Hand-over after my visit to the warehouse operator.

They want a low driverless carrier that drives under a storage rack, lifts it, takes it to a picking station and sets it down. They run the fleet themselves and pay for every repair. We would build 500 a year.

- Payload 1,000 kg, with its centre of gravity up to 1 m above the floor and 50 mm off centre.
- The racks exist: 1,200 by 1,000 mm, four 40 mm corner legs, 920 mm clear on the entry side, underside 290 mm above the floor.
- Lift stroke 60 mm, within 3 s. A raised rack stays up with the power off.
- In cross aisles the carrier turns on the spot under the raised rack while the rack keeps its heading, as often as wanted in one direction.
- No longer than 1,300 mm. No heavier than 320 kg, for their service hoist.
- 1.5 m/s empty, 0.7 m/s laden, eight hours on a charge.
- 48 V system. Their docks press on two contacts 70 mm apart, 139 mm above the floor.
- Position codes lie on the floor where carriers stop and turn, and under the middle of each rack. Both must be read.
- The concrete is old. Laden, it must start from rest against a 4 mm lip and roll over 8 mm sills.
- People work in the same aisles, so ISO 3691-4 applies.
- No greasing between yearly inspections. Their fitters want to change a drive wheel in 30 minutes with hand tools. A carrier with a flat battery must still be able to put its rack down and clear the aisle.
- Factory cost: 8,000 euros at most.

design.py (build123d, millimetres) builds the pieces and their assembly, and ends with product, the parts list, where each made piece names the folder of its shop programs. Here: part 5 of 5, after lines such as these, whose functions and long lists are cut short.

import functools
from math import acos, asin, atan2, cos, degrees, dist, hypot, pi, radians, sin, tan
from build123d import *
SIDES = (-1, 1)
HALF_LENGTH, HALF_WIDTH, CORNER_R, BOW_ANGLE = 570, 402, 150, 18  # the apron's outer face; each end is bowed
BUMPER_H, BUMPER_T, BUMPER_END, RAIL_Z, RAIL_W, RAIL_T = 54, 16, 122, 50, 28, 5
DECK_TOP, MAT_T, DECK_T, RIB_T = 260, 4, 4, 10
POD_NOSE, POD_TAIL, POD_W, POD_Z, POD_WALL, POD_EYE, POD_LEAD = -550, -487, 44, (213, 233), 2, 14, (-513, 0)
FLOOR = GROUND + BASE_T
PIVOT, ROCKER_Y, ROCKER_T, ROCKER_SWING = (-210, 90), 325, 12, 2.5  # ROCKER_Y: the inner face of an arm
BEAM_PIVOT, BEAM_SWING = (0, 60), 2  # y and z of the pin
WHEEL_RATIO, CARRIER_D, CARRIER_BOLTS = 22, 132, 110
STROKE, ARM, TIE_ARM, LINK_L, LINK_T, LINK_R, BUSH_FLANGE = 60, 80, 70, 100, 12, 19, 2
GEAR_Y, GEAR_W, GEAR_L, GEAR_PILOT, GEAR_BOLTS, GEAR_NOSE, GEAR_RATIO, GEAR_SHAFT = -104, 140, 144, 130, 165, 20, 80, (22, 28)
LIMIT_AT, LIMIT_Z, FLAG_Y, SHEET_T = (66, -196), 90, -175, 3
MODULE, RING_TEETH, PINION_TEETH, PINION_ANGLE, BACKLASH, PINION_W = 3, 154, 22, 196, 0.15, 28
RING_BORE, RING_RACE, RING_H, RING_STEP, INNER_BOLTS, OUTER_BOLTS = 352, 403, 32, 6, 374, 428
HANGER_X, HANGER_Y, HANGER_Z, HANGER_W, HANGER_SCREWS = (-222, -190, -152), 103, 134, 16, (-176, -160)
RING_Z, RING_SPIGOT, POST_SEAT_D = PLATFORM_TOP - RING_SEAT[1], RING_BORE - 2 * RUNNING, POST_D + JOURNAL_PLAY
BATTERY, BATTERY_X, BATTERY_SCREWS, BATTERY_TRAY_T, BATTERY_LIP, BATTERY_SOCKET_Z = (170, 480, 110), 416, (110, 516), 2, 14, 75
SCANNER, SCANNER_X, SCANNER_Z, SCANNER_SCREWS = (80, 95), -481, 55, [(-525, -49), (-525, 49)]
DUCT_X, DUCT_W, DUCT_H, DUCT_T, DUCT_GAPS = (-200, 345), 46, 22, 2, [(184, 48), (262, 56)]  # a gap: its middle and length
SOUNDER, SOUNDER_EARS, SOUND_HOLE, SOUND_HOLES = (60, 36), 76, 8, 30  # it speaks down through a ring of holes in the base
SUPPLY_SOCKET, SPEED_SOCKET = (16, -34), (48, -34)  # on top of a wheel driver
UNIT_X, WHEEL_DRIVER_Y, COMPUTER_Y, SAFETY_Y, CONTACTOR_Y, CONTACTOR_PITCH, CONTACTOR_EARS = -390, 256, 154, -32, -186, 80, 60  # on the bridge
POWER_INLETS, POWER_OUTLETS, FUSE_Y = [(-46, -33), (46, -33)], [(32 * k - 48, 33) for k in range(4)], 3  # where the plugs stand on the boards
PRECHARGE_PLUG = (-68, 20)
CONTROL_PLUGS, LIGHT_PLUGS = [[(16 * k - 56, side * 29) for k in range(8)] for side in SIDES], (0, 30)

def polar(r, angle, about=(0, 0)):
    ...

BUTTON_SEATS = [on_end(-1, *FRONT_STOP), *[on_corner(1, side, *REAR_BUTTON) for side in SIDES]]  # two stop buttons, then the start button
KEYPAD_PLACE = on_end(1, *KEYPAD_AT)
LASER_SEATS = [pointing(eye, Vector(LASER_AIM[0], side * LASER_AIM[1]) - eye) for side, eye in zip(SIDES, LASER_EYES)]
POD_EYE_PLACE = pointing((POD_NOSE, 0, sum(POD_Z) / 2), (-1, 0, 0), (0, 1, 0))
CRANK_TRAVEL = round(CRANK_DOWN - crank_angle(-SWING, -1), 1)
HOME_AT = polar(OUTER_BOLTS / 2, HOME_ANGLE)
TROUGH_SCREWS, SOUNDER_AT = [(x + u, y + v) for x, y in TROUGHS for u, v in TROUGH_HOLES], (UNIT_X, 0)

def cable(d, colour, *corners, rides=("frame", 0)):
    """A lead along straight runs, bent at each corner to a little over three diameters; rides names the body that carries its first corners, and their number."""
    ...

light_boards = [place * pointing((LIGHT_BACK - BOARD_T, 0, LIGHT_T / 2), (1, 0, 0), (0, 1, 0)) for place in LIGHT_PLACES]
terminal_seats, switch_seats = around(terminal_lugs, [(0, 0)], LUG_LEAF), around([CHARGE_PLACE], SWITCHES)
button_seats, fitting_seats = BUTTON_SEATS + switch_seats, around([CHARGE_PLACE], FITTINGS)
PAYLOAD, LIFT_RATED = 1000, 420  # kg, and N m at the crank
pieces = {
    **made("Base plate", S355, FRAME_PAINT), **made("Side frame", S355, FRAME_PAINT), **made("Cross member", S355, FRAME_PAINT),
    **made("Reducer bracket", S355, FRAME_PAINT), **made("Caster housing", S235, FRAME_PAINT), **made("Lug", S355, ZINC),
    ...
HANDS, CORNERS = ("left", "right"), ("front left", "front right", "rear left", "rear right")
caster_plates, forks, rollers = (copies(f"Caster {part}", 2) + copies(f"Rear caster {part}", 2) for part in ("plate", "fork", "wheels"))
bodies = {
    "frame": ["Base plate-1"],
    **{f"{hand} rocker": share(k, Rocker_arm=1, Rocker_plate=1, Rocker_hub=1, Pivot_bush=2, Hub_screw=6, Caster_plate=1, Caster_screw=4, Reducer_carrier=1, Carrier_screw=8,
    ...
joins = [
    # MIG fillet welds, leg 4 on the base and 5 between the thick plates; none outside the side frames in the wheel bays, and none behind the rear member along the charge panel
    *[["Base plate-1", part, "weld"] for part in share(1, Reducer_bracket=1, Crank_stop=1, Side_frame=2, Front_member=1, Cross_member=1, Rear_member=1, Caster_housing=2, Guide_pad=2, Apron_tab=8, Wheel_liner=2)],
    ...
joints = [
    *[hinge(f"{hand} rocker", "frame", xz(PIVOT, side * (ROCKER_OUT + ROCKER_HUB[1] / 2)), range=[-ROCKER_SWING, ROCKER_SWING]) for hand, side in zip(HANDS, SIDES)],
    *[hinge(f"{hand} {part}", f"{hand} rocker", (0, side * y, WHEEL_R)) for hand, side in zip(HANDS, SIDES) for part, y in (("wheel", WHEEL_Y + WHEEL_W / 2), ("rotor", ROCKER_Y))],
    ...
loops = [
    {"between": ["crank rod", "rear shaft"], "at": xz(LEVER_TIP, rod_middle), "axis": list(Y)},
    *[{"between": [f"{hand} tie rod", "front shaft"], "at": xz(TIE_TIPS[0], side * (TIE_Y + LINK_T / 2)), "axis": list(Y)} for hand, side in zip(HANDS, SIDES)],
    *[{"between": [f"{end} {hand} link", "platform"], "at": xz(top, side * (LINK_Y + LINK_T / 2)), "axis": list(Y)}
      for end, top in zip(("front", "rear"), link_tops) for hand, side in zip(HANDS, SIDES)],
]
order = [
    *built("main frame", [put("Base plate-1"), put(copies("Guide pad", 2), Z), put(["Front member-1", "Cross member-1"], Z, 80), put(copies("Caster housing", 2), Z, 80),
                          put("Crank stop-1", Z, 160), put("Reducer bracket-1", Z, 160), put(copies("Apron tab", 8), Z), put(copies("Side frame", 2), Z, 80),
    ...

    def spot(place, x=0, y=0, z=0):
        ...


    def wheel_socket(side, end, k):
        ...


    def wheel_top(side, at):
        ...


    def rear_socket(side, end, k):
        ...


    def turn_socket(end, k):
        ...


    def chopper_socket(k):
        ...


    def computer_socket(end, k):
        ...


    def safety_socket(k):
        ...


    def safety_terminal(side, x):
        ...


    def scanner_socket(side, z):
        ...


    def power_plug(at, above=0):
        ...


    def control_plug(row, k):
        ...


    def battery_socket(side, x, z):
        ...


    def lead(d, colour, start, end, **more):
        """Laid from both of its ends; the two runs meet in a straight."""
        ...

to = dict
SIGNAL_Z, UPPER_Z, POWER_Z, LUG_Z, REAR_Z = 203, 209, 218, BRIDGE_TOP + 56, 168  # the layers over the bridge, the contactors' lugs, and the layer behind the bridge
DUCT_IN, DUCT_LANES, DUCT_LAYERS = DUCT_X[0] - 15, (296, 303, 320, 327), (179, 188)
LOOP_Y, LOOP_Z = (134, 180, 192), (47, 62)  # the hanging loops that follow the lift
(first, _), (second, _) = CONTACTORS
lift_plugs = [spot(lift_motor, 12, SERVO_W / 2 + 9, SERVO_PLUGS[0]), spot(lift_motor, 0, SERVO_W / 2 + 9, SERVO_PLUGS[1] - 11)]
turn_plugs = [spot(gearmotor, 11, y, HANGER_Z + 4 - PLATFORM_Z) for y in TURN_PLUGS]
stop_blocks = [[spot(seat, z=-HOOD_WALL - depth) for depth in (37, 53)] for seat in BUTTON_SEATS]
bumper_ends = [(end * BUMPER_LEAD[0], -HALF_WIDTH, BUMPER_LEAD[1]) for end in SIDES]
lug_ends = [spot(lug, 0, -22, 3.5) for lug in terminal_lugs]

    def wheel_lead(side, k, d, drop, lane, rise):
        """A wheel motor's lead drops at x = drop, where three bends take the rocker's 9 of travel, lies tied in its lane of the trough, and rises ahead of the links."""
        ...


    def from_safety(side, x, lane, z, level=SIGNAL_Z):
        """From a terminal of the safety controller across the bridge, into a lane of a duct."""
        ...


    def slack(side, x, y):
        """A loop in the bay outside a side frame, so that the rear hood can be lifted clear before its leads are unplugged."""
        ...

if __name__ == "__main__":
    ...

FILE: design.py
    # Rails: 48 V from the battery, 150 A fuse, through both contactors to the power board, which fuses 60 A to each wheel driver (26 A, and 80 A for 2 s at
    #   most, on 6 mm2 and an XT90 plug) and 25 A and 15 A to the lift and deck drivers; 48 V, 10 A fuse, from the battery to the converter; 24 V, 8 A from there
    #   to the control board, and on to the computer, safety controller, scanner, sensors, lamps, sounder and brakes; 5 V, 2 A and 3.3 V from the control board's
    #   regulators; 54 V, 30 A from the charging contacts to the battery, whose charge contactor keeps them dead until the robot has docked.
    # Peak torque: a wheel driver then puts 96 A through its motor, on 4 mm2 for 2 s. As it steps the voltage down, it draws less from the bus: 2.6 kW at the shaft
    #   at 1.7 m/s and an estimated 1.2 kW of loss make the 80 A; laden, at 0.8 m/s, it draws 50.
    # Switching on: the main switch (off, shared floor, fenced area) works the contactor inside the pack. The safety controller closes the battery's side of the
    #   two contactors first. The bus then charges through the power board's 22 ohms, and the other contactor closes 1 s later.
    # Rescue: a service trolley plugs into the rear socket. Its 48 V enter behind the pack's contactor, through a diode and a 30 A fuse, so that a robot with a flat
    #   or tripped pack lowers its load and creeps off. Its 24 V go straight to the release button, as the converter's do; while that is held, the wheel brakes are open.
    # Braking: the chopper lies across the power board's inlets, and above 58 V it takes what a full or cold pack refuses, 2.9 kJ at most in a stop.
    # Motors: each has a power lead with two cores for its brake (4 mm2 at the wheels, 2.5 at the lift), and an encoder lead, to its own driver. Each driver has
    #   a CAN lead, which also brings the 24 V for the brake and the two enable lines, from the control board. The battery's BMS is on the same bus.
    # Stop: the scanner's two OSSD outputs, both stop buttons and both bumpers each have their own inputs on the safety controller. It drops the first enable line
    #   at once, and the drivers brake on their ramp; at standstill, after 2 s at most, it drops the second line and both contactors, and the parking brakes close.
    #   These alone give 1.1 m/s2 laden. After a scanner stop it sounds and restarts 2 s after the field is free. After a button or a bumper it stays off until the
    #   start button is pressed and released, and only arms if the mirror contacts, which come back in the coil leads, show both contactors open.
    # Speeds and fields: the controller reads both wheels' safety encoders, the lift's end switches and the key; it picks the scanner's field through the OSSD lead,
    #   and stops the robot if it runs faster than that field allows. A field is the ramp's length, 0.12 s of response and 150 of margin:
    #     deck down     1.7 m/s, ramp 1.2 m/s2, field 1,600 x 1,000        deck not down    0.8 m/s, ramp 0.8 m/s2, field 700 x 1,300
    #     into a rack   0.3 m/s, ramp 0.8 m/s2, field 250 x 900            before a turn    the sweep of the corners, 1,243 across, as it drives onto the spot
    #   It turns on the spot at 9 degrees a second (0.1 m/s at the corners) on a shared floor, straight after that look and with the sounder on, and at 90 in a
    #   fenced area. It reverses, for the dock, at 0.1 m/s and only with the deck down; a bumper then brakes it at full torque, in 7.2 of the bumper's 8 of travel.
    #   With the deck up, braking is capped at 78 N m a wheel (1.2 m/s2 with a full load), and curves at 0.5 m/s2 sideways.
    # Warnings: the sounder and the rear lamp work before and during each start, turn, reversal and stroke. Each front strip shows green, amber for a turn, or red.
    # Sensors: the deck's home switch, the range sensor, the scanner's warning fields and the keypad go to the control board; scanner and cameras send
    #   their data to the computer. Each light board feeds the line laser beside it. There is no fan. Every lead to a hood has slack for a lift of 190, and a plug there.
    # A lead is drawn as its sheath, without its cores and plugs, and without the ties that hold it to the ducts, the troughs, the bridge and the hanger
    cables = [
        # supply
        lead(9, "red", [battery_socket(-1, -20, -5), to(y=-DUCT_LANES[0]), to(x=DUCT_IN - 15)], [(second + 11, CONTACTOR_Y - 5, LUG_Z), to(y=-292)]),
        cable(9, "red", (second - 16, CONTACTOR_Y, LUG_Z), (first + 16, CONTACTOR_Y, LUG_Z)),
        lead(9, "red", [(first - 11, CONTACTOR_Y + 5, LUG_Z)], [power_plug(POWER_INLETS[0]), to(z=LUG_Z)]),
        lead(9, "black", [battery_socket(-1, -4, 4), to(y=-DUCT_LANES[0]), to(x=DUCT_IN)], [power_plug(POWER_INLETS[1]), to(z=POWER_Z), to(y=-292)]),
        lead(4, "red", [(first + 11, CONTACTOR_Y + 5, LUG_Z - 4), to(y=-130)], [power_plug(PRECHARGE_PLUG), to(z=LUG_Z - 4), to(y=-130)]),
        lead(7, "red", [power_plug(POWER_INLETS[0], 8), (-500, -140, 172)], [chopper_socket(0), to(x=-500)]),
        lead(7, "black", [power_plug(POWER_INLETS[1], 8), (-346, -130, 186), (-512, -120, 186)], [chopper_socket(1), to(x=-512)]),
        *[lead(12, "orange", [power_plug(outlet), to(z=POWER_Z)], [wheel_top(side, SUPPLY_SOCKET), to(z=POWER_Z)]) for side, outlet in zip(SIDES, POWER_OUTLETS[1:3])],
        lead(8, "orange", [power_plug(POWER_OUTLETS[3]), to(z=POWER_Z), to(y=DUCT_LANES[0]), to(x=-290), (DUCT_IN, 326, DUCT_LAYERS[0]), to(x=255)], [rear_socket(1, 1, 0), to(x=343), to(y=340, z=105)]),
        lead(7, "orange", [power_plug(POWER_OUTLETS[0]), to(z=POWER_Z - 4), to(y=74), to(x=-512)], [turn_socket(-1, 0), to(x=-512)]),
        lead(6, "black", [battery_socket(-1, 12, -6), to(y=-330), (352, -340, 150)], [rear_socket(-1, 1, 0), to(x=352)]),
        lead(6, "black", [rear_socket(-1, -1, 0), to(x=184), to(y=-DUCT_LANES[3], z=DUCT_LAYERS[0]), to(x=DUCT_IN), to(x=-290, z=SIGNAL_Z)], [control_plug(0, 4), to(z=SIGNAL_Z), to(y=-DUCT_LANES[3])]),
        lead(7, "red", [lug_ends[1], to(z=186), (520, 120, 184), (503, 276, 184)], [battery_socket(1, 22, 1), to(y=276)]),
        lead(7, "black", [lug_ends[0], to(z=186), (511, 30, 186), (509, 120, 186), (506, 242, 194), (470, 285, 194)], [battery_socket(1, 8, 9), to(y=285)]),
        lead(4, "grey", [spot(switch_seats[1], 15, 0, -30), to(y=268), to(x=440, z=170)], [battery_socket(1, -8, -8), to(y=268), to(x=430)]),
        # motors and encoders
        *[lead(d, colour, wheel_lead(side, k, d, drop, lane, rise), [wheel_socket(side, 1, 1 - k), to(x=rise)], rides=(f"{hand} rocker", 2))
          for k, (d, colour, drop, lane, rise) in enumerate(((12, "orange", -56, 10, -275), (6, "green", -72, -11, -290))) for hand, side in zip(HANDS, SIDES)],
        lead(10, "orange", [rear_socket(1, -1, 0), to(x=172), to(z=140), to(y=268)], [lift_plugs[0], to(z=86), (168, 246, 86)]),
        lead(6, "green", [rear_socket(1, -1, 1), to(x=156), to(z=140)], [lift_plugs[1], to(y=270), to(y=300, z=140)]),
        *[lead(d, colour, [plug, to(x=x), to(y=LOOP_Y[1]), to(z=LOOP_Z[0])], [turn_socket(1, k), to(x=x)], rides=("platform", 3))
          for k, (d, colour, plug, x) in enumerate(zip((7, 6), ("orange", "green"), turn_plugs, (-207, -216)))],
        # bus
        lead(4, "violet", [control_plug(0, 3), to(z=SIGNAL_Z), to(y=-215), to(y=-267, z=192)], [wheel_socket(-1, -1, 1), to(x=-479), to(z=192)]),
        lead(4, "violet", [control_plug(1, 4), to(z=SIGNAL_Z), to(y=215), to(y=267, z=192)], [wheel_socket(1, -1, 1), to(x=-479), to(z=192)]),
        lead(4, "violet", [control_plug(1, 5), to(z=SIGNAL_Z), to(y=DUCT_LANES[2]), to(x=-290), to(x=DUCT_IN, z=DUCT_LAYERS[1]), to(x=255), (285, 350, 165)], [rear_socket(1, 1, 1), to(x=334), to(z=110)]),
        lead(4, "violet", [control_plug(1, 2), to(z=192), to(y=110), to(x=-484), to(y=96, z=120)], [turn_socket(-1, 1), to(x=-484)]),
        lead(4, "violet", [control_plug(1, 6), to(z=SIGNAL_Z), to(y=DUCT_LANES[0]), to(x=-290), to(x=DUCT_IN, z=DUCT_LAYERS[0])], [battery_socket(1, -24, -6), to(y=DUCT_LANES[0])]),
        lead(5, "grey", [control_plug(1, 3), to(z=192), to(y=165)], [computer_socket(-1, 1), to(x=-482), to(z=192)]),
        # stop circuit
        lead(5, "yellow", [control_plug(0, 5), to(z=SIGNAL_Z)], [safety_terminal(1, -366), to(z=SIGNAL_Z)]),
        lead(5, "yellow", [scanner_socket(-1, 40), to(y=-66)], [safety_socket(2), to(x=-495), to(y=-66)]),
        lead(4, "yellow", [spot(BUTTON_SEATS[0], 0, 14, -30), to(x=-504, z=200), to(y=-130), to(x=-476)], [safety_socket(3), to(x=-476), to(z=200)]),
        *[lead(4, "yellow", [*block, *slack(side, 405, 350), (DUCT_X[1] + 10, side * DUCT_LANES[2], DUCT_LAYERS[1])], from_safety(side, -358, DUCT_LANES[2], DUCT_LAYERS[1]))
          for side, block in zip(SIDES, stop_blocks[1:])],
        lead(3, "yellow", [bumper_ends[0], to(y=-384), to(z=160), to(y=-345, z=201), (-145, -DUCT_LANES[3], 201), to(x=-170, z=DUCT_LAYERS[1])], from_safety(-1, -415, DUCT_LANES[3], DUCT_LAYERS[1], UPPER_Z)),
        lead(3, "yellow", [bumper_ends[1], to(y=-380), to(z=110), (172, -DUCT_LANES[2], 160), to(z=DUCT_LAYERS[0])], from_safety(-1, -390, DUCT_LANES[2], DUCT_LAYERS[0])),

        lead(3.5, "yellow", [(LIMIT_AT[0], FLAG_Y - 50, LIMIT_Z), to(y=-284), to(z=200), (45, -DUCT_LANES[1], 200), to(x=20, z=DUCT_LAYERS[1])], from_safety(-1, -365, DUCT_LANES[1], DUCT_LAYERS[1])),
        lead(3.5, "yellow", [(LIMIT_AT[0], FLAG_Y - 50, LIMIT_Z + STROKE), to(y=-240), to(z=124), (72, -284, 124), to(z=204), (50, -DUCT_LANES[1], 204), to(x=20, z=192)],
             from_safety(-1, -351, DUCT_LANES[1], 192)),
        lead(5, "yellow", [safety_terminal(-1, -422), to(z=UPPER_Z), to(y=-165)], [wheel_top(-1, SPEED_SOCKET), to(z=UPPER_Z)]),
        lead(5, "yellow", [safety_terminal(1, -342), to(z=SIGNAL_Z)], [wheel_top(1, SPEED_SOCKET), to(z=SIGNAL_Z)]),
        lead(3.5, "yellow", [spot(switch_seats[1], 15, 8, -30), to(y=274), (440, DUCT_LANES[1], 160), (360, DUCT_LANES[1], DUCT_LAYERS[0])], from_safety(1, -406, DUCT_LANES[1], DUCT_LAYERS[0])),
        lead(4, "blue", [safety_socket(0), to(x=-470), to(y=-110, z=178), to(y=-159), to(x=UNIT_X - 2)], [(second - 21, CONTACTOR_Y, 178), to(x=UNIT_X - 2)]),
        lead(4, "blue", [safety_socket(1), to(x=-476)], [(first - 21, CONTACTOR_Y, 156), to(x=-476)]),
        # service socket and brake release
        lead(7, "orange", [spot(fitting_seats[1], 11, 0, -18), to(y=175), (508, 296, 128), (BATTERY_X - 10, 292, 150)], [battery_socket(1, -10, 7), to(y=284)]),
        lead(4, "blue", [spot(fitting_seats[1], 0, -11, -18), to(z=105)], [spot(switch_seats[0], 0, -14, -30), to(z=105)]),
        lead(4, "blue", [rear_socket(-1, 1, 1), to(x=420), (488, -334, 60), (514, -280, 132)], [spot(switch_seats[0], -15, -7, -30)]),
        lead(4, "blue", [spot(switch_seats[0], -15, 7, -30), to(y=-270), (440, -DUCT_LANES[1], 165), (360, -DUCT_LANES[1], DUCT_LAYERS[0]), to(x=-300), to(x=-345, y=-296, z=185)],
             [wheel_socket(-1, -1, 0), to(x=-479), to(z=185), to(x=-440)]),
        lead(4, "blue", [spot(switch_seats[0], 0, 14, -34), to(z=168), to(y=262), (440, DUCT_LANES[2], 150), (360, DUCT_LANES[2], DUCT_LAYERS[0]), to(x=-300), to(x=-345, y=326, z=185)],
             [wheel_socket(1, -1, 0), to(x=-479), to(z=185), to(x=-440)]),
        # sensors, keypad, lamps and sounder
        lead(3, "grey", [control_plug(0, 7), to(z=163), to(x=-299)], [(*polar(SOUNDER[0] / 2, 0, SOUNDER_AT), FLOOR + 24), to(x=-299)]),
        lead(3, "grey", [spot(fitting_seats[0], -11, 0, -17), to(y=-175), (508, -278, 152), (440, -DUCT_LANES[1], 171), (360, -DUCT_LANES[1], 184)],
             [control_plug(0, 6), to(z=UPPER_Z), to(y=-DUCT_LANES[1]), to(x=-290), to(x=DUCT_IN, z=184)]),
        lead(3.5, "grey", [(*HOME_AT, RING_Z + RING_STEP - 46.5), to(z=HANGER_Z + 2), to(y=LOOP_Y[0]), to(z=LOOP_Z[1]), to(y=LOOP_Y[2]), to(z=REAR_Z)],
             [control_plug(1, 7), to(z=REAR_Z), to(x=-306), to(y=LOOP_Y[2])], rides=("platform", 3)),
        lead(3, "grey", [spot(KEYPAD_PLACE, z=-8), (514, 0, 200), (506, 246, 202), (450, 300, 204), *slack(1, 425, 365)[:3], to(z=197), (365, DUCT_LANES[0], 197), to(x=335, z=DUCT_LAYERS[1])],
             [control_plug(0, 2), to(z=209), to(y=50, x=-390), to(y=DUCT_LANES[0]), to(x=-290), to(x=DUCT_IN, z=DUCT_LAYERS[1])]),
        lead(2.5, "grey", [spot(POD_EYE_PLACE, z=-20), to(x=POD_LEAD[0]), to(z=206), to(y=-110), to(x=-492)], [control_plug(0, 0), to(z=206), to(x=-492)]),
        lead(5, "grey", [scanner_socket(1, 40), to(y=58), to(z=184)], [control_plug(1, 0), to(z=184)]),
        lead(5, "blue", [scanner_socket(1, 25), to(y=143)], [computer_socket(-1, 0), to(x=SCANNER_X - 14)]),
        lead(5, "blue", [(-22, 0, 123), to(x=-94), to(z=38)], [computer_socket(1, 0), to(x=-296), to(z=38)]),
        lead(5, "blue", [(-22, 10, 158), to(x=-100), to(z=38)], [computer_socket(1, 1), to(x=-296), to(z=38)]),
        *[lead(4, "grey", [spot(board), spot(board, z=-16), to(z=192)], [control_plug(row, 1), to(z=SIGNAL_Z), to(y=side * 280)])
          for row, (side, board) in enumerate(zip(SIDES, light_boards))],
        *[lead(2.5, "grey", [spot(seat, z=-25), spot(seat, z=-39), (-490, side * 280, 164)], [spot(board, LIGHT_PLUGS[1]), spot(board, LIGHT_PLUGS[1], z=-depth)])
          for side, seat, board, depth in zip(SIDES, LASER_SEATS, light_boards, (22, 16))],
    ]

    product = {
        "name": "Under-ride lifting robot, 1,000 kg",
        "yearly": 500,
        "pieces": pieces, "bodies": bodies, "joins": joins, "joints": joints, "loops": loops, "order": order, "cables": cables,
        "stops": [*[{"joint": f"{hand} rocker", "at": way * ROCKER_SWING, "between": [f"Rocker plate-{k}", f"Side frame-{k}"]} for k, hand in enumerate(HANDS, 1) for way in SIDES],
                  *[{"joint": "caster beam", "at": side * BEAM_SWING, "between": ["Beam cheek-1", f"Caster housing-{k}"]} for k, side in enumerate(SIDES, 1)],
                  {"joint": "lift crank", "at": CRANK_TRAVEL, "between": ["Crank rod-1", "Crank stop-1"]}],
        "couples": [*[{"follows": f"{hand} rotor", "drive": f"{hand} wheel", "ratio": WHEEL_RATIO, "between": [f"Reducer input-{k}", f"Reducer hub-{k}"], "unit": True} for k, hand in enumerate(HANDS, 1)],
                    {"follows": "lift input", "drive": "lift crank", "ratio": GEAR_RATIO, "between": ["Lift input-1", "Lift flange-1"], "unit": True},
                    {"follows": "lift rotor", "drive": "lift input", "between": ["Motor pulley-1", "Reducer pulley-1"], "belt": "Belt-1"},
                    {"follows": "pinion", "drive": "deck", "ratio": -RING_TEETH / PINION_TEETH, "between": ["Pinion-1", "Gear ring-1"]}],
        # Wheel: 1.86 N m x 22 x 0.95 at 4,500 r/min. Crank: 2.39 N m x 2.5 x 80 x 0.88 at 3,000. Deck: 1.27 N m x 20 x 7 x 0.87 at 3,000.
        "drives": [*[{"joint": f"{hand} wheel", "by": [f"Wheel motor-{k}", f"Wheel rotor-{k}"], "rated": 39, "peak": 145, "speed": 1227, "brake": True} for k, hand in enumerate(HANDS, 1)],
                   {"joint": "lift crank", "by": ["Lift motor-1", "Lift rotor-1"], "rated": LIFT_RATED, "peak": 900, "speed": 90, "brake": True},
                   {"joint": "deck", "by": ["Turn gearmotor-1", "Turn shaft-1"], "rated": 155, "peak": 380, "speed": 128, "brake": True}],
        "tools": [{"on": "Deck plate-1", "at": [0, 0, DECK_TOP], "payload_kg": PAYLOAD}],
        "carries": [{"on": ["Deck mat-1"], "newtons": 9.81 * PAYLOAD}],
        "rolls": {"along": [-1, 0, 0], "wheels": [*[[f"{hand} wheel", f"Tread-{k}"] for k, hand in enumerate(HANDS, 1)], *[[f"{corner} roller", roller] for corner, roller in zip(CORNERS, rollers)]]},
        "show": [{"move": {"roll": 500}, "seconds": 1.2}, {"light": True, "seconds": 0.2}, {"move": {"lift crank": CRANK_TRAVEL}, "seconds": 1.9}, {"move": {"deck": 90}, "seconds": 1.2},
                 {"move": {"roll": 800, "deck": 0}, "seconds": 1.5}, {"move": {"lift crank": 0}, "seconds": 1.9}],
        "spec": {"size": [2 * (HALF_LENGTH + BUMPER_T), 2 * (HALF_WIDTH + BUMPER_T), DECK_TOP], "volts": 48, "run_hours": 8,
                 "work": [{"drive": "lift crank", "by": "motor", "out": "lift", "travel": STROKE, "newtons": 9.81 * PAYLOAD, "rated": 1000 * LIFT_RATED}],
                 "grams": 282000},
    }
